# Long-endurance fixed-wing UAV

**Who needs it, and why**
- A university flight group wants to keep instruments in the air for days at a time. It flies, rigs and repairs the aircraft itself.
- It burns petrol. Cost matters moderately: a middle-priced aircraft, in which endurance comes before price.

**In the air**
- 72 hours without landing, with a 3 kg payload.
- 70 kg at take-off; 29 kg empty.
- Loads of +5 g and -2 g at full mass, with a factor of 1.5 to yield.
- Airspeeds up to 40 m/s.
- Stable with full or dry tanks, with or without payload.

**On the ground**
- Span 11 m at most.
- Comes apart with hand tools into pieces no longer than 3.2 m, for a trailer.
- Launched from the group's car at up to 25 m/s. The roof rack has two V-rests, arms under the wings, and two upright 10 mm pins, 64 mm apart across the car, which push the aircraft along. It must lift straight off them.
- Lands on short grass.

**Payload**
- Bolts down with four M5 screws on 160 x 100 mm.
- Draws up to 15 W at about 24 V.
- Can be changed without unrigging the aircraft.

**Safety**
- Batteries and open circuit boards are kept apart from petrol.
- The engine can be stopped by hand from outside, and by radio.

**Making**
- Six aircraft a year.
- The maker is a small airframe workshop. It cannot mould carbon or glass laminates, and its router takes pieces up to about 1.25 m.

---

Places are in millimetres behind the nose, and above or below the pod's axis.

## What three days aloft and 5 g ask for

1. **Fuel.** I plan on 46 litres of petrol, 34 kg at 0.74 kg/l. That leaves 70 - 3 - 34 = 33 kg for the empty aircraft, over the 29 kg wanted. Without laminates I can't get lower, so the miss goes to the group as a question.
2. **Wing loads.** At 5 g each wing lifts 70 x 9.81 x 5 / 2 = 1717 N, less about 340 N for its own weight. This acts some 2.05 m out: 2.8 kN m at the root. At -2 g the same sum gives 1.13 kN m.

## A slender wing that can't carry itself

3. **Span 9.98 m, area 3.15 m2.** Induced drag at 21.5 m/s is about 6 N. A 7 m span would double it, against some 30 N in all. Stall at 16.5 m/s needs a lift coefficient of 1.31, and lift-off at 1.2 times that is 20 m/s.
4. **A cable under each wing.** A pure cantilever on the 45 x 3 root tube would see 2.8 kN m / 3899 mm3 = 718 MPa; 7075 yields at 503. A solid 45 mm bar would hold, but weighs 4 kg instead of 1 kg. So a 4 mm steel cable runs from low on the pod to a lug 2500 out. It pulls 2.8 kN m / (2.42 m x sin 10°) = 6.7 kN and breaks at 12.6. The price is about 6 N of drag for the pair.
5. **The root tube is sized by -2 g**, when the cables hang slack: 1.13 kN m / 3899 mm3 = 290 MPa, or 435 with the factor. A 40 x 3 tube would reach 564 and yield. Above and below the tube's holes the plywood ribs are only about 6 to 8 mm deep, so 3 mm 7075 yokes hand its force to the spar.
6. **A joint at 2640.** A half wing is too long for the trailer. The outer panel slides onto a 28 x 5 tube, which sees about 0.53 kN m / 1787 mm3 = 297 MPa at 5 g, or 445 with the factor. Its ends are drilled out to 22, where the moment is lower. Four 4 mm 7075 ribs take its couple.

## Propeller, boom and grass in one side view

7. **A pusher under a single boom.** On the pod's axis in the nose, the 457 mm propeller would reach 18 mm below the landing pads. At the rear, with its shaft 160 above the axis, it stays 142 mm above their soles. The boom passes about 39 mm over its tips.
8. **A tall pylon** carries wing and boom. With the wing on the pod's back, 147 lower, the cable would lie at 6.5° and pull 10.2 kN, which leaves a factor of only 1.2 to breaking.
9. **A 136 mm shaft extension** keeps the blades 40 mm behind the pylon, since the engine rocks on four rubber isolators. I estimate 21 mm of movement, still to be tested.
10. **Two foam pads instead of wheels.** Two 9 mm plywood keels carry the rear pad's blow to the frames. A 5 kN blow, spread evenly over their 188 mm span, gives 28 MPa.
11. **Two bushes, bored 10.5**, drop over the car's pins and lift straight off.

## Petrol, balance and heat

12. **Tanks around the centre of gravity.** Two linked tanks hold 49 litres, of which 3 stay as air. Their teed pick-ups let both fall at one level, and a float valve shuts the higher, rear one when dry.
13. **Batteries in the nose.** The centre of gravity moves from 1270 when full to 1375 with neither fuel nor payload; the neutral point is at 1405. With the 1.44 kg of packs at 1100, the empty centre would go back 39 mm, past neutral.
14. **A closed plywood frame** keeps petrol from the packs and open boards. Stainless sheet faces the firewall and the pylon floor.

## Power and control

15. **Engine.** A 3.7 kW injected four-stroke drives the propeller directly. At 6500 rpm the propeller takes 5.1 N m, above the 4.5 continuous but below the 5.4 peak, so this speed serves for climbing only. The 150 W generator feeds about 50 W of steady load, servos aside.
16. **Ailerons.** At 40 m/s and full throw, with a hinge coefficient of 0.2: 0.2 x 980 Pa x 0.086 m2 x 0.069 m = 1.2 N m. The servo gives 1.4 continuous through its 24:38 mm levers.
17. **All-moving tailplane.** Twelve degrees at 40 m/s gives about 260 N, some 6 mm behind the pivot: 1.6 N m. That is above the continuous 1.4 but within the 3.8 peak. It turns in two 6801 bearings.

## Making six a year without laminates

- **Body and tailplane skins:** polycarbonate, 1.5 and 0.5 mm, formed over plugs; only the side cover is cut flat and bent warm. The pod's halves are 1248 long for the router, so the pylon's tail is separate.
- **Wing skins:** 0.8 mm birch plywood with its grain at 45° for torsion, bent warm. Foam webs brace them against buckling, which is still to be worked out at 5 g.
- **Spar caps:** 3 mm 7075 strip, tapering from 27 to 8 wide.
- **Frames and most ribs:** laser-cut plywood that slots together, so it needs few jigs.
- **Inlets, servo cradles, spinner:** printed nylon. **Wing tips:** printed PETG.
- **Bought:** tapered carbon boom, engine, generator, propeller, servos, cables, avionics, batteries.

## Assembly and service

1. Slot and bond the frames; fit tanks, plumbing, harness and avionics.
2. Close the pod's halves over them and tape the seams.
3. Mount the engine, then the pylon's tail.
4. Build each wing panel in its lower skin and close it with the upper.
5. Bolt in the boom, slide on the wings, lock them from below, pin and tension the cables. Covers, pads and propeller come last.

Leads run along the pod's roof, over the tanks, into the wings and down the boom, with a plug at each break. Fuel fittings and pump sit under the top cover.

## Check against the brief

- **72 h:** to be tested. It allows 0.47 kg/h at about 0.7 kW mean, or 0.67 kg/kWh.
- **3 kg payload, M5 pattern, 15 W:** met; the supply gives 18 W.
- **70 kg at take-off:** met by filling to weight, with about 46 litres.
- **29 kg empty:** missed, about 33 kg. Will the group take the extra 4 kg, or pay for laminated parts made elsewhere, whose saving has yet to be worked out?
- **+5 g and -2 g with 1.5:** to be tested. The tubes hold on paper. The cables have 12.6 / 6.7 = 1.9 to breaking, but I don't have their yield load: it must exceed 6.7 x 1.5 = 10 kN, or the rope must be thicker. The weak spot is the glue at the panel joint's ribs, an estimated 5.3 MPa with the factor. The tips should bend down about 1 m at -2 g.
- **40 m/s:** to be tested; I estimate aileron reversal above 65. Flutter must be calculated first, as ailerons and tailplane have no balance weights in the model and may need them.
- **Stability:** to be tested. On paper 30 mm is in hand at worst, but the neutral point is an estimate; if it proves further forward, the nose needs ballast. Each aircraft is balanced.
- **Span:** met, 9.98 m.
- **Trailer:** met; the longest piece is 2.83 m, and hand tools suffice.
- **Car launch:** the pins fit; lift-off at 20 m/s is to be tested.
- **Grass landing:** to be tested.
- **Payload change:** met, through a side cover with four screws.
- **Petrol apart from packs and boards:** met.
- **Engine stop:** met, by an outside switch and a radio relay in series.
- **Six a year in this shop:** not shown. The pod's halves fit the router, but the skins, plywood webs and spar caps are 2.55 m long in the inner wing panels and 2.05 m in the outer ones, so they must be spliced or cut another way. The hours aren't counted yet.
- **Cost:** not costed.

One more open point is the power board, which has no heat sink. With all four servos stalled the load is 50 + 65 = 115 W, or 4.7 A at 24.5 V before losses. That is close to the regulator's 5 A, and flat packs would overload it. So the regulator must limit its own current to 3.5 A, and the packs give the rest; this limit isn't in the model yet. This makes 86 W: 50 for the steady load, and 36 for the servos' average draw and for charging. Packs must be charged before flight, since flat ones can't give the peaks. Before any aircraft is released, the first board's temperatures at 3.5 A and the servos' average draw must be measured. If the board runs too hot, the limit comes down, but it must still cover the steady load and that average, or the packs run flat aloft. If it can't, the board needs a heat sink.

design.py (build123d, millimetres) builds the pieces and their assembly, and ends with product, the parts list, where each made piece names the folder of its shop programs. Its other words: bodies: what moves as one, the first standing still; joins: how the copies of a body hold; joints: a tree, each at 0 in the pose drawn; flexible: thin and springy; loops: pins that close a linkage; cables: drawn only; order: each copy with the way it comes from, and how far; show: about six seconds of the product at work; carries: the load of its use; yearly: how many are made in a year; spec: the ratings, loads, sizes and flows of such a product; drives: what moves each axis; tools: tool points with their payload; balances: it walks, flies, swims or balances. Part 1 of 5:

FILE: design.py
"""Long-endurance fixed-wing UAV: a petrol pusher with a pod, a pylon, a wire-braced wing and a tail boom.

Airframe axes: x forward from the nose, y to the left, z up from the pod's axis."""
import functools
import math

from build123d import *

# Rating: 70 kg at take-off, with 3 kg of payload and 46 litres of petrol; spars, joiners, lugs and cables are sized for 5 g
# Under negative load the cables are slack: spars, yokes and wing joiner carry -2 g alone, with a factor of 1.5 to yield
# Speeds: it stalls at 16.5 m/s full and 12 m/s empty, cruises 30% faster (21.5 m/s, falling to 15.5), and never exceeds 40 m/s
# Balance: the centre of gravity is 1270 behind the nose when full, 1320 with dry tanks and 1375 without payload too; the neutral point is at 1405

# ---------------------------------------------------------------- body
SHELL, GLUE, SEAM = 1.5, 0.2, 0.09  # wall of the body's shells, a bond line, and what a trimmed edge stays back from its seam
PAINT, TAPE, TAPE_W = 0.03, 0.2, 40  # glass tape in epoxy laps the seams of body and tail, and is filled and painted over
POD_R, PYLON_W, BLEND, NOSE_R = 180, 85, 90, 168
NOSE_SEAM, TAIL_SEAM, COWL_END, PYLON_END = -300, -1548, -1756, -1845
FLOOR_Z, COVER_Z, CROWN_Z = 297, 505, 557
NOSE = [(-16, 40), (-90, 101.5), (-275, 166)]  # x and radius at the ends of its three arcs
BODY = [  # x, radius of the pod, top, half width of the pylon
    (NOSE_SEAM, NOSE_R, NOSE_R, 60), (-350, 172, 172, 60), (-450, 177.5, 177.5, 60), (-580, POD_R, POD_R, 60), (-730, POD_R, POD_R, 60),
    (-800, POD_R, 186, 60), (-875, POD_R, 211, 60), (-940, POD_R, 260, 62), (-990, POD_R, 343, 67), (-1035, POD_R, 428, 73),
    (-1075, POD_R, 485, 78), (-1120, POD_R, 523, 82), (-1200, POD_R, 550, PYLON_W), (-1270, POD_R, CROWN_Z, PYLON_W),
    (TAIL_SEAM, POD_R, CROWN_Z, PYLON_W), (-1580, POD_R, CROWN_Z, PYLON_W), (-1660, 173, CROWN_Z, PYLON_W), (-1735, 140, 549, 75),
    (-1790, 110, 528, 59), (-1820, 90, 508, 48), (PYLON_END, 80, 497, 38)]
COWL = [*BODY[14:17], (-1700, 159, CROWN_Z, 81), (-1735, 125, CROWN_Z, 66), (COWL_END, 92, CROWN_Z, 53)]
SIDE_COVER_X, SIDE_COVER = -735, (230, 150, 25)  # on the left side: length, height, corner
INLET_X, INLET_Z, INLET_DEPTH, INLET_WALL = -1465, 237, 36, 1.5
INLET = [(0, 28), (50, 24), (100, 15.5), (150, 9), (200, 6)]  # ahead of the lip, half height
PAD_X, PAD_SIZE, PAD_Z, PAD_AXIS, PAD_EDGE = (-425, -1425), (120, 48), -210, -135, 4
STUB_X, WHIP_X, PUCK_X, PITOT_LENGTH = (-332, -765), -382, -510, 128
SWITCH_AT, OUTLET_AT = (-1290, PYLON_W, 450), (-1225, PYLON_W, 440)  # the stop switch and the tanks' vent
DRAINS, DRAIN_D = ((-940, 172), (-1125, 172), (-1295, 172), (-1445, 160)), 6  # x and angle of the holes that drain and air the fuel bay

# ---------------------------------------------------------------- inside the body
PLY, THIN_PLY, THICK_PLY, HEAVY_PLY = 4, 3, 6, 9
BULKHEAD_X, TANK_FRAME_X, MAIN_FRAME_X, FIREWALL_X, FRAME_TOP = -350, -903, -1348, TAIL_SEAM + HEAVY_PLY / 2, 535
TRAY_Z, BAY_Z, DECK_Z, DECK_W, HARNESS_TIE_X = -28, -102, 162, 60, (-1105, -1275, -1370)
SHELF_Z, SHELF_END, PUMP_Z, PUMP_SHELF = -87, -140, 320, (-1075, -1275)
BELLY_KEEL, BELLY_KEEL_ANGLE, BELLY_TENON = (141, POD_R - SHELL - GLUE), 8, (156, 16)  # radii of its edges; radius and depth of its tenons
TENON, TRAY_TENON_Y, BAY_TENON_Y = 30, 80, 70
LONGERON_X, LONGERON_Z, LONGERON_Y, LONGERON_LAP = -1225, (290, 400), PYLON_W - SHELL - 0.1 - THICK_PLY / 2, (27, 302)  # lap under the pylon's tail: length, lower edge
LONGERON_HOLE_X, LONGERON_HOLE_Z, LONGERON_HOLE_D = (-1308, -1435, -1500), 363, 44  # lightening holes
TIE_X, TIE_Y, TIE_Z, TIE_BOLT_Y, TIE_W, LUG, EYE = MAIN_FRAME_X + THICK_PLY / 2 + 2, 152, -118, 70, 34, 4, 10
BUSH_Y, BUSH_Z, BUSH_D, BUSH_LENGTH, BUSH_BORE, LAUNCH_HOLE, LAUNCH_BLOCK = 32, -171, 16, 30, (10.5, 24), 18, (50, 24, -136)  # block: outer edge, thickness, top
TANK_R, TANK_TOP, TANK_FLOOR, TANK_EDGE, TANK_WALL, CUSHION, END_CUSHION = 172.4, 150, -130, 20, 2, 10, 130
TANKS, TANK_BEADS, BEAD = [(-1125, 420), (-1445, 168)], (72, -118), (30, 12, 8)  # middle and length: 49 litres; beads (radius, depth, lip) stiffen the ends and clear the screws
CRADLE, CRADLE_X, CRADLE_W, CRADLE_ARC, SIDE_CRADLE_W, SIDE_CRADLE_ARC = 6, (-980, -1270), 40, 176, 110, (48, 88)
PORT_X, PICK_UP_Y, VENT_Y, HOSE_Z, DIP_TUBES, VENT_DIP = (-1290, -1395), 41, 62, 160, (308, 272), 25
NECK_AT, NECK_D, NECK_TOP, LINK_X, LINK_Y, LINK_Z, LINK_D, LINK_DIP = (-1255, -52), 28, 480, (-1295, -1400), -50, 168, 20, 30
HOSE_D, FUEL_BORE, FITTING_D, GROMMET_WALL, WAY_D = 6, 3, 10, 2, 20
FLOAT_VALVE = (8, 24)  # diameter and length, at the foot of the rear dip tube; it passes the grommet
TAB, TAB_W, TAB_REACH = 3, 12, (-7, 29)
TOP_SCREW_X, TOP_SCREW_ANGLE, TOP_TAB_ARC = (-1300, -1480, -1630), 29, (-6, 24)
EDGE_SCREW_X, SEAM_SCREW_AT, SEAM_TAB_R, SEAM_TAB_ARC, COVER_WASHER = -1625, (-1640, -176.5), 176.5, (-2.5, 9.5), (7, 3.2, 0.5)
BOARD_AT, BOARD_SIZE, BOARD_HOLES, SPACER = (-285, 0), (90, 156), (80, 146), 8
BOARD_PLUGS = {"generator": (-32, -59), "engine": (-32, -17), "stop": (-32, -4), "right wing": (-32, 9), "throttle": (-32, 21), "tail": (-32, 33),
               "left wing": (-32, 45), "battery": (-32, 59), "autopilot": (38, 13), "cut-off": (38, -22), "payload": (38.5, 58)}
AUTOPILOT_X, AUTOPILOT_SIZE, DAMPER = -165, (95, 45, 31), 6
BATTERY_X, BATTERY_Y, BATTERY_SIZE, STRAP_PITCH, BATTERY_WAY = -210, 43, (130, 70, 45), 70, (-300, 95)  # two packs, far forward to balance the tail
PAYLOAD_HOLES, TEE_NUT, PAYLOAD_PLUG_AT = (160, 100), (15, 6.5), (-630, 85)  # the payload stands behind the side cover

# ---------------------------------------------------------------- wing
SKIN, NOSE_STRIP, LAP_GLUE = 0.8, 0.3, 0.1
SKIN_START, SKIN_END, NOSE_LAP = 0.016, 0.999, 0.06  # parts of the chord: the skins' edges, and how far a nose strip laps over them
LEAD_X, WING_Z, INCIDENCE = -1212, 327, 4
ROOT, PANEL, BAY_END, TIP_JOINT = PYLON_W + 0.1, 2640, 3885, 4690
ROOT_CHORD, PANEL_CHORD, TIP_CHORD = 450, 318, 184
WING_FOIL, TAIL_FOIL = (0.14, 0.035), (0.09, 0)  # thickness and camber, both greatest at 30% of the chord
FOIL_BREAKS = (0, 0.004, 0.016, 0.045, 0.1, 0.19, 0.3, 0.45, 0.65)  # a section is a chain of arcs between these
TIP = [(0, 0, TIP_CHORD, 0), (45, 1, 181, 0), (100, 10, 175, 1.5), (150, 24, 165, 3), (195, 46, 150, 6), (236, 72, 131, 11),
       (272, 108, 112, 17), (291, 152, 86, 23), (300, 198, 50, 28)]  # outward, rake, chord, rise
TIP_WALL, TIP_ROOM = 1.4, 225
NOSE_WEB, SPAR, MIDDLE_WEB, REAR_SPAR, HINGE, AILERON_SPAR = 0.17, 0.3, 0.48, 0.68, 0.75, 0.84  # parts of the chord
CAP, CAP_WIDTHS, CAP_SINK = 3, (27, 22, 8), (0.28, 0.2)  # spar caps at root, panel joint and tip
METAL_RIB, LEAD_WAY, LEAD_HOLE = 4, (-0.54, 0.031), 12  # four ribs take the panel joiner's couple; the servo lead's place is in parts of the chord
RIBS = {"root": (ROOT + HEAVY_PLY / 2, HEAVY_PLY), "sleeve": (440, HEAVY_PLY), "inner": (930, THIN_PLY), "middle": (1420, THIN_PLY),
        "outer": (1910, THIN_PLY), "anchor": (2400, METAL_RIB), "joint": (PANEL - METAL_RIB / 2, METAL_RIB), "panel": (PANEL + METAL_RIB / 2, METAL_RIB),
        "socket": (2873.5, METAL_RIB), "lock": (2880, HEAVY_PLY), "servo": (3196, THIN_PLY), "horn": (3275, THIN_PLY), "bay": (3570, THIN_PLY),
        "seam": (BAY_END, THICK_PLY), "end": (4290, THIN_PLY), "tip": (TIP_JOINT - THICK_PLY / 2, THICK_PLY)}  # station, thickness
JOINER_AT, JOINER_D, JOINER_WALL, JOINER_END, ROOT_SOCKET_D = (-165, 15), 45, 3, 452, 47
YOKE, YOKE_X = 3, (-198, -112)  # thickness and ends of the plates that take the wing joiner's couple
YOKES = {f"{rib} yoke": (RIBS[rib][0] + side * (RIBS[rib][1] + YOKE) / 2, YOKE) for rib, side in (("root", 1), ("sleeve", -1))}  # station, thickness
OUTER_JOINER_AT, OUTER_JOINER_D, OUTER_JOINER_WALL, OUTER_JOINER_REACH, SLEEVE = (-126, 10.5), 28, 5, 255, 1.5
OUTER_JOINER_BORE = (22, 175)  # diameter and depth to which its ends are drilled out
ROOT_PINS, PANEL_PINS, PIN_D, PIN_LENGTH = ((-55, 11), (-282, 12)), ((-42, 8), (-196, 8.5)), 8, 24
ROOT_PLUG_AT, PANEL_PLUG_AT, PLUG_D = (-245, 14), (-167, 10), 12
ANCHOR, ANCHOR_DROP, ROPE_D = 2500, 26, 4  # a steel cable from low on the pod to the middle of each wing shares the lift
ANCHOR_BOLTS, ANCHOR_STRAP, ANCHOR_PACKING, CLEVIS_D = (40, 11.5), (144, 30), 10, 8  # pitch and height of four bolts
AILERON, HINGE_Y, HINGE_DEPTH = (PANEL + 1.5, BAY_END - THICK_PLY / 2 - 1.5), (2720, 3090, 3440, 3800), 1.7
HINGE_GAPS = {1: (1, -1), -1: (1, -7)}  # edges of the wing's and the aileron's skin ahead of the hinge, above and below
HINGE_BLOCKS = {1: (REAR_SPAR, 13, 16), -1: (AILERON_SPAR, 17, 9)}  # under the wing's and the aileron's leaves: web, reach and depth
HORN_Y, ARM, HORN, LEVER = 3250, 24, 38, 3
HATCH, HATCH_T, HATCH_SCREWS, HATCH_FRAME, HATCH_Z = 76, 1.5, 66, (88, 58, 3), -12
SERVO, SERVO_MID, SERVO_HOLES, SERVO_LUG, CRADLE_SIZE = (35.5, 15, 32), 9.75, 42.5, -9, (52, 20, 20)  # 15 mm class

# ---------------------------------------------------------------- boom and tail
BOOM_Z, BOOM_D, BOOM_END_D, BOOM_END, BOOM_WALL = 457, 60, 38, -3900, 1.2
SOCKET_START, BOOM_START, SOCKET_D = MAIN_FRAME_X + THICK_PLY / 2, MAIN_FRAME_X - THICK_PLY / 2, 64  # main frame and firewall carry the boom
BOOM_BOLT_X, BOOM_BLOCK, TAIL_PLUG_Y, TAIL_LEAD_X = (-1390, -1450), 12, 16, -3305
TAIL_SKIN, FIN_SKIN, FIN_SKIN_START, FIN_PLY, SLEEVE_WALL = 0.5, 0.4, 0.004, 1.5, 0.8
PIVOT_X, PIVOT_Z, TAIL_SERVO_AT = -3480, 422, (104, -2)
TAILPLANE = [(24, 92, 290), (200, 78, 276), (400, 54, 252), (520, 25, 223), (590, -17, 181), (625, -75, 123)]  # y, leading edge, chord
TAIL_RIBS = {"root": 25.5, "middle": 250, "outer": 465, "tip": 623.5}
TAIL_SPAR_D, TAIL_SPAR_END, SADDLE, BEARING, HUB_D, HUB = 12, 470, (40, 30, 18.5, 14), (12, 21, 5), 20, 7.5
HUB_SPIGOT, PIN_PRESS = (16, 12), 0.02  # dowel pins go into holes reamed so much under size
FIN_X, FIN_CHORD, FIN_LOW, FIN_HIGH, FIN_RIBS, FIN_SPAR_D = -3755, 410, 146, 1126, 12, 16
FIN_SLEEVE, NOTCH_POINT = [(65, 20.3), (-45, 19.7), (-175, 19.7), (-234, 13.4)], 10  # ahead of the fin, inside radius; the skins' notch for it runs out in a point

# ---------------------------------------------------------------- power plant
CRANK_Z, ISOLATOR, ENGINE_FRAME, STANDOFF, FACING = 160, 20, 5, 29, 0.3
ENGINE_X = TAIL_SEAM - ISOLATOR - ENGINE_FRAME - STANDOFF
ISOLATORS = [(78, 150), (-78, 150), (26, 72), (-26, 72)]
ENGINE_HOLES = [(y, z) for y in (47, -47) for z in (24.5, -37.5)]  # the engine's plate: holes 94 by 62
CYLINDER_X, STATOR_X, DRIVER_X, ROTOR_WEB, STATOR_PCD = -65, -109, -139, 3, 48
PORT_Y, PORT_Z, THROTTLE_Y, THROTTLE_Z, THROTTLE_SHUT = 62, 117, 86, -80, 52.5
AIR_Y, AIR_Z, AIR_HOLE, AIR_SEAL, PLUG_LEAD_X = 61, 235, (26, 52), (6, 8), -1750  # the cooling air's holes in the firewall; width and thickness of the seal round them
DUCT_SHEET, DUCT_X, DUCT_Y, DUCT_ANGLE, DUCT_WEB, DUCT_LEG, DUCT_HEIGHT, DUCT_RELIEF = 0.8, -1635, 44, 22, 86, 62, 56, 4
FINS, FIN_LEVELS, DUCT_SCREW_X = (96, 84), range(47, 103, 6), (-44, -88)  # the cylinder's fins, and the bosses between them
EXTENSION, EXTENSION_D, PLATE_D, PLATE, DRIVE_PCD, PROP_HUB, PROP_WASHER = 136, 30, 56, 8, 20, 22, 4
SPINNER_D, SPINNER_LENGTH, PROP_BLADES, PROP_PITCH, PROP_ANGLE = 60, 82, 2, 406, 18  # at 6500 rpm and 21 m/s the propeller takes 5.1 N m and gives 95 N
BLADE = [(14, 26, 14), (40, 34, 9), (70, 52, 7), (110, 62, 6), (150, 63, 5), (190, 54, 3.8), (215, 39, 2.6), (228, 16, 1.3)]  # radius, chord, thickness

# ---------------------------------------------------------------- places
ROLL, LIFT = 6.18, 209.2
REST = Pos(0, 0, LIFT) * Rot(ROLL, 0, 0)
UP, DOWN = (Align.CENTER, Align.CENTER, Align.MIN), (Align.CENTER, Align.CENTER, Align.MAX)
ACROSS, ALONG, FLIP = Plane.YZ.location, Plane.XZ.location, Rot(180, 0, 0)  # a frame across the body, a plate along it
LEFTWARD, AFT = Rot(-90, 0, 0), Plane((0, 0, 0), (0, 1, 0), (-1, 0, 0)).location  # a piece's z to the left, and to the rear
WING = Pos(LEAD_X, 0, WING_Z) * Rot(0, -INCIDENCE, 0)
TAIL, FIN = Pos(PIVOT_X, 0, PIVOT_Z), Pos(FIN_X, 0, BOOM_Z) * Rot(90, 0, 0)
ENGINE = Pos(ENGINE_X, 0, CRANK_Z)
SHAFT = ENGINE * Pos(DRIVER_X - ROTOR_WEB, 0, 0) * AFT * Rot(0, 0, -PROP_ANGLE)


def point(place, x=0.0, y=0.0, z=0.0):
    return (place * Pos(x, y, z)).position


def seen_from(place, spot):
    """A point in the axes of a placed piece."""
    return Plane(place).to_local_coords(Vector(spot))


def opposite(place, flat=False):
    """The mirror image of a place, for a piece that is symmetric in its own y, or in its own z if it is flat."""
    plane, across = Plane(place), lambda v: Vector(v.X, -v.Y, v.Z)
    return Plane(across(plane.origin), across(plane.x_dir), across(plane.z_dir) * (-1 if flat else 1)).location


def both(*places, flat=False):
    """The places on the left, then their images on the right."""
    return [*places, *(opposite(place, flat) for place in places)]


def between(rows, x):
    """The row at x, on smooth curves through the given rows that never overshoot them."""
    rates = [[(v - u) / (b[0] - a[0]) for u, v in zip(a, b)] for a, b in zip(rows, rows[1:])]
    slopes = [rates[0], *([2 * p * q / (p + q) if p * q > 0 else 0 for p, q in zip(a, b)] for a, b in zip(rates, rates[1:])), rates[-1]]
    k = sum((x - row[0]) * (rows[1][0] - rows[0][0]) > 0 for row in rows[1:-1])
    h = rows[k + 1][0] - rows[k][0]
    t = (x - rows[k][0]) / h
    return [(1 + 2 * t) * (1 - t) ** 2 * a + t * (1 - t) ** 2 * h * p + t * t * (3 - 2 * t) * b + t * t * (t - 1) * h * q
            for a, b, p, q in zip(rows[k], rows[k + 1], slopes[k], slopes[k + 1])][1:]


def stations(rows, start, end, count):
    """Places for the sections of a loft, evenly spaced along its outline."""
    fine = [start + (end - start) * k / 120 for k in range(121)]
    sizes, run = [between(rows, x) for x in fine], [0]
    for a, b in zip(sizes, sizes[1:]):
        run.append(run[-1] + math.hypot((end - start) / 120, max(abs(v - u) for u, v in zip(a, b))))
    return [between(list(zip(run, fine)), run[-1] * k / (count - 1))[0] for k in range(count)]


def on_pod(x, angle, ahead=1, rows=BODY):
    """A place on the pod's outer face, angle degrees to the left of its top, with z pointing out of it."""
    radius = lambda x: between(rows, x)[0 if angle else 1]
    slope, out = radius(x + 0.5) - radius(x - 0.5), Vector(0, math.sin(math.radians(angle)), math.cos(math.radians(angle)))
    return Plane(Vector(x, 0, 0) + out * radius(x), (Vector(1, 0, 0) + out * slope) * ahead, out - Vector(slope, 0, 0)).location


def chord_at(y):
    (y0, c0), (y1, c1) = ((ROOT, ROOT_CHORD), (PANEL, PANEL_CHORD)) if y <= PANEL else ((PANEL, PANEL_CHORD), (TIP_JOINT, TIP_CHORD))
    return c0 + (c1 - c0) * (y - y0) / (y1 - y0)


def foil_point(foil, chord, s, face, wall=0.0):
    """A point of a section's upper (face 1) or lower (-1) side at the part s of its chord, wall outside the skin's inner face."""
    def plain(s):
        half = 5 * foil[0] * (0.2969 * math.sqrt(s) - 0.126 * s - 0.3516 * s ** 2 + 0.2843 * s ** 3 - 0.1036 * s ** 4)
        return Vector(-s, 0, foil[1] * (1 - ((s - 0.3) / (0.3 if s < 0.3 else 0.7)) ** 2) + face * half) * chord
    if s in (0, 1):
        return Vector(wall, 0, 0) if s == 0 else Vector(-chord - 0.7 * wall, 0, 0.7 * face * wall)
    way = (plain(1.001 * s) - plain(0.999 * s)).normalized()
    return plain(s) + Vector(way.Z, 0, -way.X) * face * wall


def wing_point(y, s, face, wall=0.0):
    return foil_point(WING_FOIL, chord_at(y), s, face, wall) + Vector(0, y, 0)


def fin_point(y, s, face, wall=0.0):
    return foil_point(TAIL_FOIL, FIN_CHORD, s, face, wall) + Vector(0, y, 0)


def boom_r(x):
    return (BOOM_D + (BOOM_END_D - BOOM_D) * max(0, (x - PYLON_END) / (BOOM_END - PYLON_END))) / 2


def cap_face(y, face):
    """Height of a spar cap's outer face."""
    return wing_point(y, SPAR, face).Z - face * CAP_SINK[face < 0]


def web_place(s, start, end):
    """An upright plate along the wing at the part s of the chord: x outward, y up."""
    a, b = (Vector(-s * chord_at(y), y, 0) for y in (start, end))
    return Plane(a, b - a, (b - a).cross(Vector(0, 0, 1))).location


def cap_place(start, end, face):
    a, b = (Vector(-SPAR * chord_at(y), y, cap_face(y, face) - face * CAP / 2) for y in (start, end))
    return Plane(a, b - a, Vector(1, 0, 0).cross(b - a)).location


def hinge_place(y):
    """On the aileron's hinge line: x forward, y down, z outward."""
    a, b = (wing_point(end, HINGE, 1, -HINGE_DEPTH) for end in (PANEL, BAY_END))
    return Plane(wing_point(y, HINGE, 1, -HINGE_DEPTH), (b - a).cross(Vector(0, 0, 1)), b - a).location


def along_skin(place, y, s, face):
    """The turn about a place's z that lays its x along the wing's skin."""
    a, b = (seen_from(place, wing_point(y, s + d, face)) for d in (0.02, -0.02))
    return Rot(0, 0, math.degrees(math.atan2(b.Y - a.Y, b.X - a.X)))


def rod_place(start, end):
    return Plane(start.position, end.position - start.position, Plane(start).z_dir).location


def brace_place(pin, toward, ahead):
    """A fork on its pin: x along the cable, z along the pin."""
    way = (toward - pin).normalized()
    return Plane(pin, way, ahead - way * ahead.dot(way)).location


NOSE_SCREWS = both(*(on_pod(NOSE_SEAM - 0.1, angle, -1) * Pos(-10, 0, 0) for angle in (30, 90, 150)))
COWL_SCREWS = both(*(on_pod(TAIL_SEAM - 10, angle) for angle in (60, 110, 160)), Pos(TAIL_SEAM - 10, PYLON_W, 281) * LEFTWARD)
SIDE_SCREWS = [on_pod(SIDE_COVER_X + end * (SIDE_COVER[0] / 2 - 9), angle, end) for end in (1, -1) for angle in (77, 103)]
TOP_SCREWS = both(*(Pos(x, 0, CROWN_Z - PYLON_W) * Rot(TOP_SCREW_ANGLE - 90, 0, 0) * Pos(0, 0, PYLON_W) * Rot(0, 0, 90) for x in TOP_SCREW_X))
EDGE_SCREWS = both(Pos(EDGE_SCREW_X, PYLON_W, FLOOR_Z - 10) * LEFTWARD * Rot(0, 0, -90))
SEAM_SCREW = on_pod(*SEAM_SCREW_AT, rows=COWL) * Rot(0, 0, -90)
BUSH_X = TANK_FRAME_X + (PLY + LAUNCH_BLOCK[1]) / 2
BUSHES = both(Pos(BUSH_X, BUSH_Y, BUSH_Z) * FLIP)
STUBS, WHIP, PUCK = [on_pod(x, 0) for x in STUB_X], on_pod(WHIP_X, 0), on_pod(PUCK_X, 0)
ON_TAPE = Pos(0, 0, LAP_GLUE + TAPE)
BULKHEAD, TANK_FRAME, MAIN_FRAME, FIREWALL = (Pos(x, 0, 0) * ACROSS for x in (BULKHEAD_X, TANK_FRAME_X, MAIN_FRAME_X, FIREWALL_X))
# On the front tank, then on the rear one; each barb points along its x, at the other tank
PICK_UPS, VENTS, LINKS = ([Pos(x, y, TANK_TOP) * Rot(0, 0, turn) for x, turn in zip(xs, (180, 0))] for xs, y in ((PORT_X, PICK_UP_Y), (PORT_X, VENT_Y), (LINK_X, LINK_Y)))
NECK = Pos(*NECK_AT, TANK_TOP)
DUCT_TURN = Rot(0, 0, DUCT_ANGLE - 180) * Rot(-90, 0, 0)  # x aft along the slanted wall, z inward
DUCT = Pos(DUCT_X, DUCT_Y + DUCT_SHEET * (1 - math.cos(math.radians(DUCT_ANGLE))), AIR_Z) * DUCT_TURN
DUCT_SCREWS = both(*(Pos(ENGINE_X + x, DUCT_Y, AIR_Z) * LEFTWARD for x in DUCT_SCREW_X))
BOARD = Pos(*BOARD_AT, TRAY_Z + PLY / 2 + SPACER)
BOARD_SCREWS = [BOARD * spot for spot in GridLocations(*BOARD_HOLES, 2, 2).local_locations]
UNITS = {  # bought boxes and cans with two ears: size, place, the plate that they stand on and its thickness
    "Telemetry radio": ((34, 60, 14), Pos(-190, 62, TRAY_Z + PLY / 2) * Rot(0, 0, 90), "tray", PLY),
    "Receiver": ((28, 48, 14), Pos(-190, -62, TRAY_Z + PLY / 2) * Rot(0, 0, -90), "tray", PLY),
    "Satellite receiver": ((40, 56, 14), BULKHEAD * Pos(85, 70, PLY / 2), "bulkhead", PLY),
    "Air-data sensor": ((22, 26, 12), BULKHEAD * Pos(-85, 70, PLY / 2) * Rot(0, 0, 180), "bulkhead", PLY),
    "Engine controller": ((56, 80, 24), MAIN_FRAME * Pos(0, 375, THICK_PLY / 2) * Rot(0, 0, 90), "main frame", THICK_PLY),
    "Ignition unit": ((60, 40, 22), Pos(-1600, 0, FLOOR_Z + FACING + THIN_PLY), "pylon floor", THIN_PLY),
    "Header tank": ((110, 50, 50), Pos(-1150, 0, PUMP_Z + THIN_PLY / 2), "pump shelf", THIN_PLY),
    "Fuel filter": ((44, 18, 18), Pos(-1115, 52, PUMP_Z + THIN_PLY / 2), "pump shelf", THIN_PLY),
    "Fuel pump": ((64, 30, 30), Pos(-1213, 51, PUMP_Z + THIN_PLY / 2), "pump shelf", THIN_PLY)}
EARS = [(place * Pos(0, side * (size[1] / 2 + 5), 0), host, thick) for size, place, host, thick in UNITS.values() for side in (1, -1)]

INNER_WEB, OUTER_WEB = web_place(SPAR, ROOT, PANEL), web_place(SPAR, PANEL, TIP_JOINT)
OUTER_SWEEP = SPAR * (PANEL_CHORD - TIP_CHORD) / (TIP_JOINT - PANEL)
ANCHOR_PLACE = WING * INNER_WEB * Pos(ANCHOR - ROOT, 0, 0)
ANCHOR_LUG = ANCHOR_PLACE * Pos(0, 0, THIN_PLY / 2 + ANCHOR_PACKING + LUG / 2)
ANCHOR_SCREWS = [ANCHOR_PLACE * Pos(0, ANCHOR_BOLTS[1], 0) * spot for spot in GridLocations(ANCHOR_BOLTS[0], 0, 4, 1).local_locations]
ANCHOR_HOLES = [tuple(seen_from(WING * INNER_WEB, screw.position))[:2] for screw in ANCHOR_SCREWS]
WING_FORK = brace_place(point(ANCHOR_LUG, 0, -ANCHOR_DROP), Vector(TIE_X, TIE_Y, TIE_Z), Plane(ANCHOR_LUG).z_dir)
POD_FORK = brace_place(Vector(TIE_X, TIE_Y, TIE_Z), WING_FORK.position, Vector(1, 0, 0))
BRACE = (WING_FORK.position - POD_FORK.position).length
# A lock screw goes up through each of these ribs into a joiner, square to the lower skin; its head passes through the skin onto the rib
LOCKS = {"sleeve": (JOINER_AT, 1.5, 5), "lock": (OUTER_JOINER_AT, 2, 4)}  # the joiner's place, tilt, thread


def lock_axis(rib):
    """On the joiner's axis, with z toward the screw's head."""
    (x, z), tilt, _ = LOCKS[rib]
    return Pos(x, RIBS[rib][0], z) * Rot(0, 180 + tilt, 0)


def lock_seat(rib):
    y, thickness = RIBS[rib]
    edge = wing_point(y + thickness / 2, (0.7 - LOCKS[rib][0][0]) / chord_at(y), -1, -GLUE)
    return lock_axis(rib) * Pos(0, 0, seen_from(lock_axis(rib), edge).Z)


def lock_port(rib):
    return 2 * LOCKS[rib][2] + 0.5


AILERON_AXIS = hinge_place(HORN_Y)
HATCH_Y = HORN_Y + HATCH_Z - 3
HATCH_MID = seen_from(AILERON_AXIS, wing_point(HATCH_Y, 0.5, -1, -0.8))
HATCH_PLACE = AILERON_AXIS * Pos(HATCH_MID.X, HATCH_MID.Y, HATCH_Z) * along_skin(AILERON_AXIS, HATCH_Y, 0.5, -1)
HATCH_FACE = HATCH_PLACE * LEFTWARD  # z down, out of the wing
HINGE_SLOPE = along_skin(AILERON_AXIS, HORN_Y, HINGE, 1)
HINGES = [WING * hinge_place(y) * HINGE_SLOPE * Rot(90, 0, 0) for y in HINGE_Y]
# The four linkages: left aileron, right aileron, tailplane, throttle. Each works in the plane z = 0 of its axis.
AXES = [*both(WING * AILERON_AXIS), TAIL * Pos(0, SADDLE[1] / 2 + HUB - 2 * LEVER, 0) * LEFTWARD, ENGINE * Pos(CYLINDER_X, THROTTLE_Y, THROTTLE_Z) * LEFTWARD]
SERVOS = [*both(WING * HATCH_PLACE * Pos(-SERVO_MID, -CRADLE_SIZE[1] / 2, -HATCH_Z)), AXES[2] * Pos(*TAIL_SERVO_AT, 0),
          AXES[3] * Pos(STANDOFF - CYLINDER_X - CRADLE_SIZE[1] / 2, 0, 0) * Rot(0, 0, -90)]
ARMS = [servo * Rot(0, 0, angle) for servo, angle in zip(SERVOS, (90, -90, 90, 90 + THROTTLE_SHUT))]
ARM_PINS = [arm * Pos(ARM, 0, 0) for arm in ARMS]
HORN_PINS = [axis * Rot(0, 0, angle) * Pos(reach, 0, 0) for axis, angle, reach in zip(AXES, (90, -90, 90, THROTTLE_SHUT), (HORN, HORN, HORN, ARM))]
ROD_ENDS = [rod_place(*ends) for a, b in zip(ARM_PINS, HORN_PINS) for ends in ((a, b), (b, a))]
ROD_SPANS = [(a.position - b.position).length for a, b in zip(ARM_PINS, HORN_PINS)]
ROD_LENGTHS, ROD_END_REACH = (45, 45, 90, 70), 17
CRADLE_PILOTS = [Pos(SERVO_MID + side * SERVO_HOLES / 2, 0, SERVO_LUG - 15) for side in (1, -1)]
FIN_RIB_Y = [FIN_LOW - BOOM_Z + THIN_PLY / 2 + (FIN_HIGH - FIN_LOW - THIN_PLY) * k / (FIN_RIBS - 1) for k in range(FIN_RIBS)]


# ================================================================ sections
def body_line(x, inset=0.0, rows=BODY):
    """The left half of the body's section at x, from keel to crown: pod, blend, flat side and round top."""
    slopes = [b - a for a, b in zip(between(rows, x - 0.5), between(rows, x + 0.5))]
    r, top, w = (size - inset * math.hypot(1, slope) for size, slope in zip(between(rows, x), slopes))
    spot, blend, crown = lambda y, z: Vector(x, y, z), BLEND + inset, top - w
    if top < r + 0.05:
        return Wire([Edge.make_three_point_arc(spot(0, -r), spot(r, 0), spot(0, r))])
    z = math.sqrt((r + blend) ** 2 - (w + blend) ** 2)
    if z > crown:
        z = (z * z + crown * crown) / (2 * crown)
    centre, hub = spot(math.sqrt((r + blend) ** 2 - z * z), z), spot(0, min(z, crown))
    edges = [Edge.make_tangent_arc(spot(0, -r), (0, 1, 0), spot(0, 0) + (centre - spot(0, 0)) * r / (r + blend))]
    edges.append(Edge.make_tangent_arc(edges[-1] @ 1, edges[-1] % 1, hub + (centre - hub) * w / (w + blend)))
    if z < crown:
        edges.append(Edge.make_line(edges[-1] @ 1, spot(w, crown)))
    return Wire([*edges, Edge.make_tangent_arc(edges[-1] @ 1, edges[-1] % 1, spot(0, top))])


def faired(line, count, start=0.0, end=1.0):
    """One smooth curve along a part of a line."""
    step = line.length * (end - start) / count
    return Edge.make_spline([line @ (start + (end - start) * k / count) for k in range(count + 1)], [(line % start) * step, (line % end) * step],
                            parameters=list(range(count + 1)), scale=False)


def floor_point(line, above=0.0):
    """Where the flat side of a section passes the pylon's floor."""
    side = line.edges().filter_by(GeomType.LINE)[0].center()
    return Vector(side.X, side.Y, FLOOR_Z + above)


def pod_curve(x, inset):
    return faired(body_line(x, inset), 56)


def cowl_curve(x, inset):
    line = body_line(x, inset, COWL)
    return faired(line, 40, end=line.param_at_point(floor_point(line, -SEAM)))


def pylon_curve(x, inset):
    line = body_line(x, inset)
    return faired(line, 24, start=line.param_at_point(floor_point(line, SEAM)))


def crown_curve(x, inset):
    arc = body_line(x, inset).edges().sort_by(Axis.Z)[-1]
    side, rise = Vector(0, arc.radius, 0), Vector(0, 0, arc.radius)
    return faired(Edge.make_three_point_arc(arc.arc_center + side, arc.arc_center + rise, arc.arc_center - side), 16)


POD_STATIONS, COWL_STATIONS = stations(BODY, NOSE_SEAM - SEAM, TAIL_SEAM + SEAM, 52), stations(COWL, TAIL_SEAM - SEAM, COWL_END, 18)
PYLON_STATIONS, CROWN_STATIONS = stations(BODY, TAIL_SEAM - SEAM, PYLON_END, 16), stations(BODY, -1075, PYLON_END, 32)
TAIL_STATIONS = stations(TAILPLANE, TAILPLANE[0][0], TAILPLANE[-1][0], 16)


def nose_line(inset):
    arcs, start, way = [], Vector(0, 0), Vector(0, 1)
    for end in NOSE:
        arc = Edge.make_tangent_arc(start, way, end)
        start, way = arc @ 1, arc % 1
        arcs.append(Edge.make_three_point_arc(*(arc @ t + (arc % t).cross(Vector(0, 0, -inset)) for t in (0, 0.5, 1))))
    return Wire([*arcs, Edge.make_line(arcs[-1] @ 1, (NOSE_SEAM + SEAM, NOSE_R - inset))])


def closed(edges, *corners):
    """The face inside a chain of edges and straight lines back to its start."""
    path = [edges[-1] @ 1, *corners, edges[0] @ 0]
    return Face(Wire([*edges, *(Edge.make_line(a, b) for a, b in zip(path, path[1:]))]))


def wall_section(outer, inner):
    return Face(Wire([*outer.edges(), Edge.make_line(outer @ 1, inner @ 1), *inner.edges(), Edge.make_line(inner @ 0, outer @ 0)]))


def foil_arcs(foil, chord, face, wall=0.0, at=(0, 0, 0), end=1, start=0):
    spot, breaks = lambda s: foil_point(foil, chord, s, face, wall) + Vector(at), (start, *(s for s in FOIL_BREAKS if start < s < end), end)
    return [Edge.make_three_point_arc(spot(a), spot((math.sqrt(a) + math.sqrt(b)) ** 2 / 4), spot(b)) for a, b in zip(breaks, breaks[1:])]


def nose_section(foil, chord, under, thickness, at):
    """The section of a strip round the leading edge, which lies so far outside the skins' inner face."""
    outer, inner = ([foil_arcs(foil, chord, face, wall, at, NOSE_LAP) for face in (1, -1)] for wall in (under + thickness, under))
    return Face(Wire([*(arc for side in outer + inner for arc in side), *(Edge.make_line(a[-1] @ 1, b[-1] @ 1) for a, b in zip(outer, inner))]))


def skin_section(foil, chord, face, at):
    """The section of an upper or lower skin of the tailplane; the two meet in the chord's plane."""
    outer, inner = (foil_arcs(foil, chord, face, wall, at) for wall in (TAIL_SKIN, 0))
    heel = Vector((outer[-1] @ 1).X, at[1], 0)
    return Face(Wire([*outer, Edge.make_line(outer[-1] @ 1, heel), Edge.make_line(heel, inner[-1] @ 1), *inner, Edge.make_line(inner[0] @ 0, outer[0] @ 0)]))


def rib_outline(foil, chord, gap=GLUE, lead=0.0, end=0.94):
    upper, lower = (foil_arcs(foil, chord, face, -gap, (lead, 0, 0), end) for face in (1, -1))
    return Plane.XZ.to_local_coords(Face(Wire([*upper, Edge.make_line(upper[-1] @ 1, lower[-1] @ 1), *lower])))


def smooth_foil(foil, chord, wall, at, end=1):
    sides = [[foil_point(foil, chord, end * (1 - math.cos(math.pi * k / 20)) / 2, face, wall) + Vector(at) for k in range(21)] for face in (1, -1)]
    upper, lower = (Edge.make_spline(p, [Vector(0, 0, (p[1] - p[0]).Z), p[-1] - p[-2]], parameters=list(range(21)), scale=False) for p in sides)
    return Face(Wire([upper, Edge.make_line(upper @ 1, lower @ 1), lower]))


def frame_outline(x, thickness):
    """A frame that fits inside the shells at x, seen from ahead."""
    line = min((body_line(x + side * thickness / 2, SHELL + GLUE) for side in (1, -1)), key=lambda wire: wire.length)
    with BuildSketch() as outline:
        add(Plane.YZ.offset((line @ 0).X).to_local_coords(closed(line.order_edges())))
        mirror(about=Plane.YZ)
    return outline.sketch


def ear_spots(host, place=Location()):
    return [tuple(seen_from(place, ear.position))[:2] for ear, plate, _ in EARS if plate == host]


def mirrored(piece):
    with BuildPart() as image:
        mirror(piece, about=Plane.XZ)
    return image.part


def turned(*profile):
    """A piece turned about z from its (diameter, z) corners."""
    with BuildPart() as piece:
        with BuildSketch(Plane.XZ):
            Polygon(*((d / 2, z) for d, z in profile), align=None)
        revolve(axis=Axis.Z)
    return piece.part


def tube(d, bore, length):
    with BuildPart() as piece:
        with BuildSketch():
            Circle(d / 2)
            Circle(bore / 2, mode=Mode.SUBTRACT)
        extrude(amount=length)
    return piece.part


def cushion(length, width, thickness):
    with BuildPart() as pad:
        with BuildSketch():
            RectangleRounded(length, width, 4)
        extrude(amount=thickness / 2, both=True)
    return pad.part


def inlet_outline(more=0.0, tail=0.0):
    """The mouth of a flush inlet, with its lip at x = 0."""
    with BuildSketch() as mouth:
        with BuildLine():
            edge = Spline(*((x + more * x / INLET[-1][0], z + more) for x, z in INLET), tangents=[(1, 0), (1, -0.04)])
            Polyline(edge @ 1, ((edge @ 1).X, 0), (-tail - 4, 0), (-tail - 4, (edge @ 0).Y), edge @ 0)
        make_face()
        mirror(about=Plane.XZ)
    return mouth.sketch


def pod_openings(left):
    """All that is routed through a pod shell, seen from the right: x and z."""
    with BuildSketch() as openings:
        with Locations((INLET_X, INLET_Z)):
            add(inlet_outline())
        fillet([v for v in openings.vertices() if not INLET_X - 1 < v.X < INLET_X + INLET[-1][0] - 1 and abs(v.Y - INLET_Z) > 1], 3)
        for spot, d in ((JOINER_AT, ROOT_SOCKET_D + 0.4), (ROOT_PLUG_AT, PLUG_D + 0.4), *((pin, PIN_D + 1) for pin in ROOT_PINS)):
            with Locations(tuple(point(WING, spot[0], 0, spot[1]))[::2]):
                Circle(d / 2)
        with Locations((TIE_X, TIE_Z)):
            SlotOverall(30, 6, rotation=90)
        if left:
            with Locations((SIDE_COVER_X, 0)):
                RectangleRounded(SIDE_COVER[0] + 1, SIDE_COVER[1] + 1, SIDE_COVER[2] + 0.5)
            with Locations(SWITCH_AT[::2], OUTLET_AT[::2]):
                Circle(3.1)
    return openings.sketch


MIDDLE_SEAM = Plane((0, SEAM, 0), z_dir=(0, 1, 0))
SEAM_HOLES = [*((place, 6.2) for place in (*STUBS, WHIP)), (PUCK, 12.2)]
BELLY_HOLES = [(Pos(BUSH_X, BUSH_Y, -math.sqrt(POD_R ** 2 - BUSH_Y ** 2)) * FLIP, LAUNCH_HOLE), *((on_pod(*drain), DRAIN_D) for drain in DRAINS)]


@functools.cache
def pod_half():
    with BuildPart() as shell:
        loft([wall_section(pod_curve(x, 0), pod_curve(x, SHELL)) for x in POD_STATIONS])
        split(bisect_by=Plane.XY.offset(COVER_Z - 2 * SEAM), keep=Keep.BOTTOM)
        split(bisect_by=MIDDLE_SEAM, keep=Keep.TOP)
        for place, d in SEAM_HOLES + BELLY_HOLES:
            with Locations(place):
                Hole(d / 2, 5)
    return shell.part


def pod_shell(left):
    with BuildPart() as shell:
        add(pod_half())
        extrude(ALONG * pod_openings(left), amount=POD_R + 5, dir=(0, 1, 0), mode=Mode.SUBTRACT)
    return shell.part


def make_left_pod_shell():
    return pod_shell(True)


def make_right_pod_shell():
    return mirrored(pod_shell(False))


def seam_tape(places, top):
    """Over the seam between the pod's halves, along its crown or its belly."""
    def curve(x, out):
        line = body_line(x, -out)
        half = [line @ abs(top - k * TAPE_W / 8 / line.length) for k in range(5)]
        return Edge.make_spline([*(Vector(p.X, -p.Y, p.Z) for p in half[:0:-1]), *half], parameters=list(range(9)))
    with BuildPart() as tape:
        loft([wall_section(curve(x, LAP_GLUE + TAPE), curve(x, LAP_GLUE)) for x in places])
    return tape.part


def make_belly_tape():
    return seam_tape(POD_STATIONS, False)


def make_crown_tape():
    with BuildPart() as tape:
        add(seam_tape([x for x in POD_STATIONS if x > CROWN_STATIONS[0] - 40], True))
        split(bisect_by=Plane.XY.offset(COVER_Z - 1), keep=Keep.BOTTOM)
        for place, d in SEAM_HOLES:
            with Locations(place):
                Hole(d / 2, 5)
    return tape.part


@functools.cache
def make_left_pylon_tail():
    # A piece apart from the pod shell, which is as long as the router takes
    with BuildPart() as shell:
        loft([wall_section(pylon_curve(x, 0), pylon_curve(x, SHELL)) for x in PYLON_STATIONS])
        split(bisect_by=Plane.XY.offset(COVER_Z - 2 * SEAM), keep=Keep.BOTTOM)
        split(bisect_by=MIDDLE_SEAM, keep=Keep.TOP)
    return shell.part


def make_right_pylon_tail():
    return mirrored(make_left_pylon_tail())


@functools.cache
def make_left_tail_cover():
    # Its open end lets out the cooling air, the exhaust and the propeller shaft; two-pack paint keeps oil and petrol off both faces
    with BuildPart() as cover:
        loft([wall_section(cowl_curve(x, 0), cowl_curve(x, SHELL)) for x in COWL_STATIONS])
        split(bisect_by=MIDDLE_SEAM, keep=Keep.TOP)
        with Locations(*COWL_SCREWS[:4], EDGE_SCREWS[0]):
            Hole(1.7, 4)
    return cover.part


def make_right_tail_cover():
    with BuildPart() as cover:
        add(mirrored(make_left_tail_cover()))
        with Locations(SEAM_SCREW):
            Hole(1.7, 4)
    return cover.part


def make_cover_liner():
    # On the right tail cover, beside the exhaust
    def section(x):
        y = -floor_point(body_line(x, SHELL + 0.1, COWL)).Y
        return Face(Wire.make_polygon([(x, y + inward, z) for inward, z in ((0, 212), (1.5, 212), (1.5, FLOOR_Z - 5), (0, FLOOR_Z - 5))]))
    with BuildPart() as liner:
        loft([section(ENGINE_X + CYLINDER_X + 8 * k) for k in range(-4, 5)])
    return liner.part


def make_top_cover():
    with BuildPart() as cover:
        loft([wall_section(crown_curve(x, 0), crown_curve(x, SHELL)) for x in CROWN_STATIONS])
        split(bisect_by=Plane.XY.offset(COVER_Z), keep=Keep.TOP)
        with Locations(*TOP_SCREWS):
            Hole(1.7, 4)
    return cover.part


def make_nose_cover():
    with BuildPart() as cover:
        revolve(wall_section(nose_line(0), nose_line(SHELL)), Axis.X)
        with Locations(*NOSE_SCREWS):
            Hole(1.7, 4)
        with Locations(ACROSS):
            Hole(4.1, 4)
    return cover.part


SIDE_COVER_ARC = 2 * math.degrees(math.asin(SIDE_COVER[1] / 2 / POD_R))

def make_side_cover():
    with BuildPart() as cover:
        with BuildSketch(Plane.XY.rotated((-SIDE_COVER_ARC / 2, 0, 0))):
            with Locations((SIDE_COVER_X, POD_R - SHELL / 2)):
                Rectangle(SIDE_COVER[0], SHELL)
        revolve(axis=Axis.X, revolution_arc=SIDE_COVER_ARC)
        for side in (1, -1):
            with BuildSketch(Plane(on_pod(SIDE_COVER_X, 90 + side * SIDE_COVER_ARC / 2))) as corners:
                Rectangle(SIDE_COVER[0] + 10, 2 * SIDE_COVER[2])
                with Locations((0, -side * SIDE_COVER[1] / 2)):
                    RectangleRounded(*SIDE_COVER, mode=Mode.SUBTRACT)
            extrude(corners.sketch, amount=6, both=True, mode=Mode.SUBTRACT)
        with Locations(*SIDE_SCREWS):
            Hole(1.7, 4)
    return cover.part


def make_cover_tab():
    with BuildPart() as tab:
        with BuildSketch():
            with Locations((sum(TAB_REACH) / 2, 0)):
                RectangleRounded(TAB_REACH[1] - TAB_REACH[0], TAB_W, 2)
        extrude(amount=TAB / 2, both=True)
        Hole(1.5)  # M3
    return tab.part


TOP_TAB_R = PYLON_W - SHELL - 0.05


def tab_hole(radius, arc):
    return Rot(0, -arc[0], 0) * Pos(0, 0, radius)


def curved_tab(radius, arc):
    with BuildPart() as tab:
        with BuildSketch(Plane.YZ):
            with Locations((0, radius - TAB / 2)):
                Rectangle(TAB_W, TAB)
        revolve(axis=Axis.Y, revolution_arc=arc[1] - arc[0])
        with Locations(tab_hole(radius, arc)):
            Hole(1.5, 5)  # M3
    return tab.part


def make_top_cover_tab():
    return curved_tab(TOP_TAB_R, TOP_TAB_ARC)


def make_seam_tab():
    # Ties the two tail covers together under the engine
    return curved_tab(SEAM_TAB_R, SEAM_TAB_ARC)


INLET_TAIL = INLET_X - TAIL_SEAM - HEAVY_PLY


def make_air_inlet():
    # Its duct ends on the firewall, whose holes lead the air to the cylinder
    tip, floor = INLET[-1][0], INLET_DEPTH + INLET_WALL
    with BuildSketch(Plane.XZ) as body:
        Polygon((tip + 10, 0), (-INLET_TAIL, 0), (-INLET_TAIL, -floor), (0, -floor), (tip + 10, -0.5), align=None)
    with BuildSketch(Plane.XZ) as way:
        Polygon((tip + 1, 1), (-4, 1), (-4, -INLET_WALL), (-INLET_TAIL - 1, -INLET_WALL), (-INLET_TAIL - 1, -INLET_DEPTH), (0, -INLET_DEPTH), (tip + 1, -0.3), align=None)
    passage = extrude(inlet_outline(0, INLET_TAIL), amount=floor, both=True) & extrude(way.sketch, amount=40, both=True)
    with BuildPart() as duct:
        extrude(inlet_outline(INLET_WALL, INLET_TAIL - 4), amount=floor + 1, dir=(0, 0, -1))
        extrude(body.sketch, amount=40, both=True, mode=Mode.INTERSECT)
        extrude(inlet_outline(6, INLET_TAIL - 4), amount=INLET_WALL, dir=(0, 0, -1))
        add(passage, mode=Mode.SUBTRACT)
        with Locations((-INLET_TAIL / 2, 0, -INLET_DEPTH)):
            Hole(4, 3)  # bleeds air through the fuel bay and out at its drains
    return duct.part


def pad_lines(x):
    """Seat and sole of a belly pad in its middle plane, about the middle of the pad on the pod's axis."""
    ends = (PAD_SIZE[0] + 5, 0, -PAD_SIZE[0] - 5)
    belly = [Vector(d, 0, -between(BODY, x + d)[0] - 0.1) for d in ends]
    seat = Edge.make_line(belly[0], belly[2]) if abs(belly[0].Z - belly[2].Z) < 0.1 else Edge.make_three_point_arc(*belly)
    sole = lambda z: Edge.make_three_point_arc(belly[0] - Vector(0, 0, PAD_EDGE), (0, 0, z), belly[2] - Vector(0, 0, PAD_EDGE))
    return seat, sole(2 * PAD_Z - sole(PAD_Z).bounding_box().min.Z)


def belly_pad(x):
    seat, sole = pad_lines(x)
    to_axis = lambda line, z: closed([line], ((line @ 1).X, 0, z), ((line @ 0).X, 0, z)).rotate(Axis((0, 0, z), (1, 0, 0)), 180)
    with BuildPart() as pad:
        with BuildSketch(Plane.XY.offset(PAD_Z - 1)):
            Ellipse(*PAD_SIZE)
        extrude(amount=PAD_AXIS - PAD_Z - 10)
        revolve(to_axis(sole, PAD_AXIS), Axis((0, 0, PAD_AXIS), (1, 0, 0)), mode=Mode.INTERSECT)
        revolve(to_axis(seat, 0), Axis.X, mode=Mode.SUBTRACT)
    return pad.part


def make_front_pad():
    return belly_pad(PAD_X[0])


def make_rear_pad():
    return belly_pad(PAD_X[1])


def make_pitot_boss():
    # Bonded inside the tip of the nose cover
    tip = nose_line(SHELL + GLUE).order_edges()[0]
    with BuildPart() as boss:
        with BuildSketch():
            add(closed([tip], ((tip @ 1).X - 8, 12), ((tip @ 1).X - 8, 0)))
            with Locations((0, 4.05)):
                Rectangle(80, 20, align=(Align.CENTER, Align.MAX), mode=Mode.SUBTRACT)
            with Locations((0, 22)):
                Rectangle(80, 40, align=(Align.CENTER, Align.MIN), mode=Mode.SUBTRACT)
        revolve(axis=Axis.X)
    return boss.part


BUSH_FLANGE = (22, 1.5)
BUSH_PROFILE = [(0, -BUSH_LENGTH), (BUSH_D - 1.1, -BUSH_LENGTH), (BUSH_D - 0.1, 0.5 - BUSH_LENGTH), (BUSH_D - 0.1, 0), (BUSH_FLANGE[0], 0), BUSH_FLANGE, (0, BUSH_FLANGE[1])]


def make_launch_bush():
    # The aircraft lies in the launch car's two V-rests, with its wings on the car's arms
    # Two upright 10 mm pins stand loosely in these bushes and only push it along, so it lifts straight off them
    with BuildPart() as bush:
        add(turned(*BUSH_PROFILE))
        with Locations((0, 0, BUSH_FLANGE[1])):
            CounterSinkHole(BUSH_BORE[0] / 2, BUSH_BORE[0] / 2 + 2, BUSH_BORE[1], 90)
    return bush.part


def make_launch_block():
    # Bonded to the tank frame, the keel and the belly
    edge, thickness, top = LAUNCH_BLOCK
    with BuildPart() as block:
        with BuildSketch():
            Circle(POD_R - SHELL - GLUE)
            Polygon((PLY / 2 + 0.1, top), (PLY / 2 + 0.1, -POD_R), (edge, -POD_R), (edge, top), align=None, mode=Mode.INTERSECT)
            with Locations((BUSH_Y - BUSH_FLANGE[0] / 2 - 4, BUSH_Z)):
                RectangleRounded(edge, 20, 3.5, align=(Align.MIN, Align.MAX), mode=Mode.SUBTRACT)
        extrude(amount=thickness / 2, both=True)
        with Locations(Pos(BUSH_Y, BUSH_Z) * Rot(90, 0, 0)):
            Hole(BUSH_D / 2, top - BUSH_Z + 1)
    return block.part


KEEL_TENON_Z, GUSSET_TENON_Z, KEEL_TENON_X, GUSSET_TENON_X, LONGERON_TENON_Z = -135, -58, (-480, -640), -190, sum(LONGERON_Z) / 2
BULKHEAD_WINDOW, TANK_FRAME_WINDOW = (125, 84, 24), (178, 76, 16)  # height, width and depth of the harness's way


def bay_mortises():
    with BuildSketch() as slots:
        with Locations((BAY_TENON_Y, BAY_Z), (-BAY_TENON_Y, BAY_Z)):
            Rectangle(TENON + GLUE, PLY + GLUE)
        with Locations((0, KEEL_TENON_Z)):
            Rectangle(PLY + GLUE, TENON + GLUE)
    return slots.sketch


def make_front_bulkhead():
    with BuildPart() as frame:
        with BuildSketch():
            add(frame_outline(BULKHEAD_X, PLY))
            add(bay_mortises(), mode=Mode.SUBTRACT)
            with Locations((TRAY_TENON_Y, TRAY_Z), (-TRAY_TENON_Y, TRAY_Z)):
                Rectangle(TENON + GLUE, PLY + GLUE, mode=Mode.SUBTRACT)
            with Locations((BATTERY_Y - 10, SHELF_Z), (10 - BATTERY_Y, SHELF_Z)):
                Rectangle(TENON + GLUE, PLY + GLUE, mode=Mode.SUBTRACT)
            with Locations((0, GUSSET_TENON_Z)):
                Rectangle(PLY + GLUE, TENON + GLUE, mode=Mode.SUBTRACT)
            with Locations((112, 6), (-112, 6), (112, -62), (-112, -62)):
                Circle(22, mode=Mode.SUBTRACT)
            with Locations((0, BULKHEAD_WINDOW[0])):
                SlotOverall(*BULKHEAD_WINDOW[1:], mode=Mode.SUBTRACT)
            with Locations((0, 40)):
                Circle(45, mode=Mode.SUBTRACT)
            with Locations(*ear_spots("bulkhead", BULKHEAD)):
                Circle(1.7, mode=Mode.SUBTRACT)
        extrude(amount=PLY / 2, both=True)
    return frame.part


BELLY_KEELS = [Rot(180 + side * BELLY_KEEL_ANGLE, 0, 0) * ALONG for side in (1, -1)]


def belly_mortises():
    with BuildSketch() as slots:
        with Locations(*(Rot(0, 0, 180 + side * BELLY_KEEL_ANGLE) * Pos(0, BELLY_TENON[0]) for side in (1, -1))):
            Rectangle(HEAVY_PLY + GLUE, BELLY_TENON[1] + GLUE)
    return slots.sketch


def make_tank_frame():
    # A tight wall: all petrol is behind it, and the batteries and open boards are ahead
    with BuildPart() as frame:
        with BuildSketch():
            add(frame_outline(TANK_FRAME_X, PLY))
            add(bay_mortises(), mode=Mode.SUBTRACT)
            with Locations((0, DECK_Z)):
                Rectangle(TENON + GLUE, PLY + GLUE, mode=Mode.SUBTRACT)
            with Locations((0, TANK_FRAME_WINDOW[0])):
                SlotOverall(*TANK_FRAME_WINDOW[1:], mode=Mode.SUBTRACT)
        extrude(amount=PLY / 2, both=True)
    return frame.part


MAIN_FRAME_WINDOW = [(32, DECK_Z - PLY / 2), (36, TANK_TOP + 3), (67, TANK_TOP + 3), (67, 176), (32, 204), (32, 285)]  # its left half, for deck, leads and hoses


def make_main_frame():
    with BuildPart() as frame:
        with BuildSketch():
            add(frame_outline(MAIN_FRAME_X, THICK_PLY))
            with Locations((0, FRAME_TOP)):
                Rectangle(200, 100, align=(Align.CENTER, Align.MIN), mode=Mode.SUBTRACT)
            with Locations((78, 90), (0, 100), (-78, 90), (115, -30), (-115, -30)):
                Circle(32, mode=Mode.SUBTRACT)
            Polygon(*MAIN_FRAME_WINDOW, *((-y, z) for y, z in MAIN_FRAME_WINDOW[::-1]), align=None, mode=Mode.SUBTRACT)
            add(belly_mortises(), mode=Mode.SUBTRACT)
            with Locations((0, SHELL - POD_R)):
                Circle(8, mode=Mode.SUBTRACT)  # drains the room between the keels
            with Locations((0, BOOM_Z)):
                Circle((SOCKET_D + GLUE) / 2, mode=Mode.SUBTRACT)
            with Locations((PYLON_W, LONGERON_TENON_Z), (-PYLON_W, LONGERON_TENON_Z)):
                Rectangle(2 * (PYLON_W - LONGERON_Y) + THICK_PLY + GLUE, LONGERON_Z[1] - LONGERON_Z[0] + GLUE, mode=Mode.SUBTRACT)
            with Locations((PYLON_W, INLET_Z), (-PYLON_W, INLET_Z)):
                RectangleRounded(42, 44, 3, mode=Mode.SUBTRACT)
            with Locations((TIE_BOLT_Y, TIE_Z), (-TIE_BOLT_Y, TIE_Z)):
                Circle(2.75, mode=Mode.SUBTRACT)
            with Locations(*ear_spots("main frame", MAIN_FRAME)):
                Circle(1.7, mode=Mode.SUBTRACT)
        extrude(amount=THICK_PLY / 2, both=True)
    return frame.part


FIREWALL_WAYS = [(20, 183), (-20, 183), (0, 314)]  # fuel and throttle, generator and engine loom, ignition


def firewall_outline():
    """With the air's holes, and notches for the tail covers' tabs."""
    with BuildSketch() as outline:
        add(frame_outline(FIREWALL_X, HEAVY_PLY))
        with Locations((AIR_Y, AIR_Z), (-AIR_Y, AIR_Z)):
            RectangleRounded(*AIR_HOLE, 5, mode=Mode.SUBTRACT)
        for screw in COWL_SCREWS:
            out = Plane(screw).z_dir
            with Locations(Pos(screw.position.Y, screw.position.Z) * Rot(0, 0, math.degrees(math.atan2(out.Z, out.Y)))):
                Rectangle(2 * (SHELL + TAB + 0.5), TAB_W + 1, mode=Mode.SUBTRACT)
    return outline.sketch


def make_firewall():
    with BuildPart() as frame:
        with BuildSketch():
            add(firewall_outline())
            with Locations((0, FRAME_TOP)):
                Rectangle(200, 100, align=(Align.CENTER, Align.MIN), mode=Mode.SUBTRACT)
            with Locations((0, BOOM_Z)):
                Circle((SOCKET_D + GLUE) / 2, mode=Mode.SUBTRACT)
            with Locations(*FIREWALL_WAYS):
                Circle(WAY_D / 2, mode=Mode.SUBTRACT)
            with Locations(*ISOLATORS):
                Circle(2.6, mode=Mode.SUBTRACT)  # their screws are bonded in as studs
            with Locations((0, DECK_Z - (PLY + GLUE) / 2)):
                Rectangle(TENON + GLUE, 7, align=(Align.CENTER, Align.MIN), mode=Mode.SUBTRACT)  # higher than the deck's tenon
            add(belly_mortises(), mode=Mode.SUBTRACT)
            with Locations(*((side * PYLON_W, (LONGERON_LAP[1] + LONGERON_Z[1]) / 2) for side in (1, -1))):
                Rectangle(2 * (PYLON_W - LONGERON_Y) + THICK_PLY + GLUE, LONGERON_Z[1] - LONGERON_LAP[1] + GLUE, mode=Mode.SUBTRACT)
            for y, z, r in ((100, 78, 30), (114, -10, 40), (78, -106, 26)):  # the facing shuts these
                with Locations((y, z), (-y, z)):
                    Circle(r, mode=Mode.SUBTRACT)
        extrude(amount=HEAVY_PLY / 2, both=True)
    return frame.part


def make_firewall_facing():
    # With the floor's facing, it keeps the engine's heat and a fire off the plywood and the tanks
    with BuildPart() as facing:
        with BuildSketch():
            add(firewall_outline())
            with Locations((0, FLOOR_Z)):
                Rectangle(200, 300, align=(Align.CENTER, Align.MIN), mode=Mode.SUBTRACT)
            with Locations(*FIREWALL_WAYS[:2], *ISOLATORS):
                Circle(WAY_D / 2 + 1.5, mode=Mode.SUBTRACT)
        extrude(amount=FACING / 2, both=True)
    return facing.part


def make_rear_frame():
    with BuildPart() as frame:
        with BuildSketch():
            add(frame_outline(PYLON_END + PLY / 2, PLY))
            with Locations((0, FLOOR_Z)):
                Rectangle(400, 600, align=(Align.CENTER, Align.MAX), mode=Mode.SUBTRACT)
            with Locations((0, BOOM_Z)):
                Circle((SOCKET_D + GLUE) / 2, mode=Mode.SUBTRACT)
        extrude(amount=PLY / 2, both=True)
    return frame.part


def pylon_plan(start, end):
    """A level plate between the pylon's flat sides."""
    with BuildSketch() as plan:
        with BuildLine():
            side = Spline(*(tuple(floor_point(body_line(start + (end - start) * k / 20, SHELL + 0.15)))[:2] for k in range(21)))
            Polyline(side @ 1, (end, 0), (start, 0), side @ 0)
        make_face()
        mirror(about=Plane.XZ)
    return plan.sketch


def floor_plate(start, end, thickness, ear_hole):
    with BuildPart() as plate:
        with BuildSketch():
            add(pylon_plan(start, end))
            with Locations((EDGE_SCREW_X, PYLON_W), (EDGE_SCREW_X, -PYLON_W)):
                Rectangle(TAB_W + 1, 2 * (SHELL + TAB + 0.5), mode=Mode.SUBTRACT)
            with Locations((PLUG_LEAD_X, 0)):
                Circle(WAY_D / 2, mode=Mode.SUBTRACT)
            with Locations(*ear_spots("pylon floor")):
                Circle(ear_hole / 2, mode=Mode.SUBTRACT)
        extrude(amount=thickness / 2, both=True)
    return plate.part


def make_pylon_floor():
    return floor_plate(TAIL_SEAM, PYLON_END + PLY, THIN_PLY, 3.4)


def make_floor_facing():
    return floor_plate(TAIL_SEAM - FACING, PLUG_LEAD_X - WAY_D, FACING, 8)
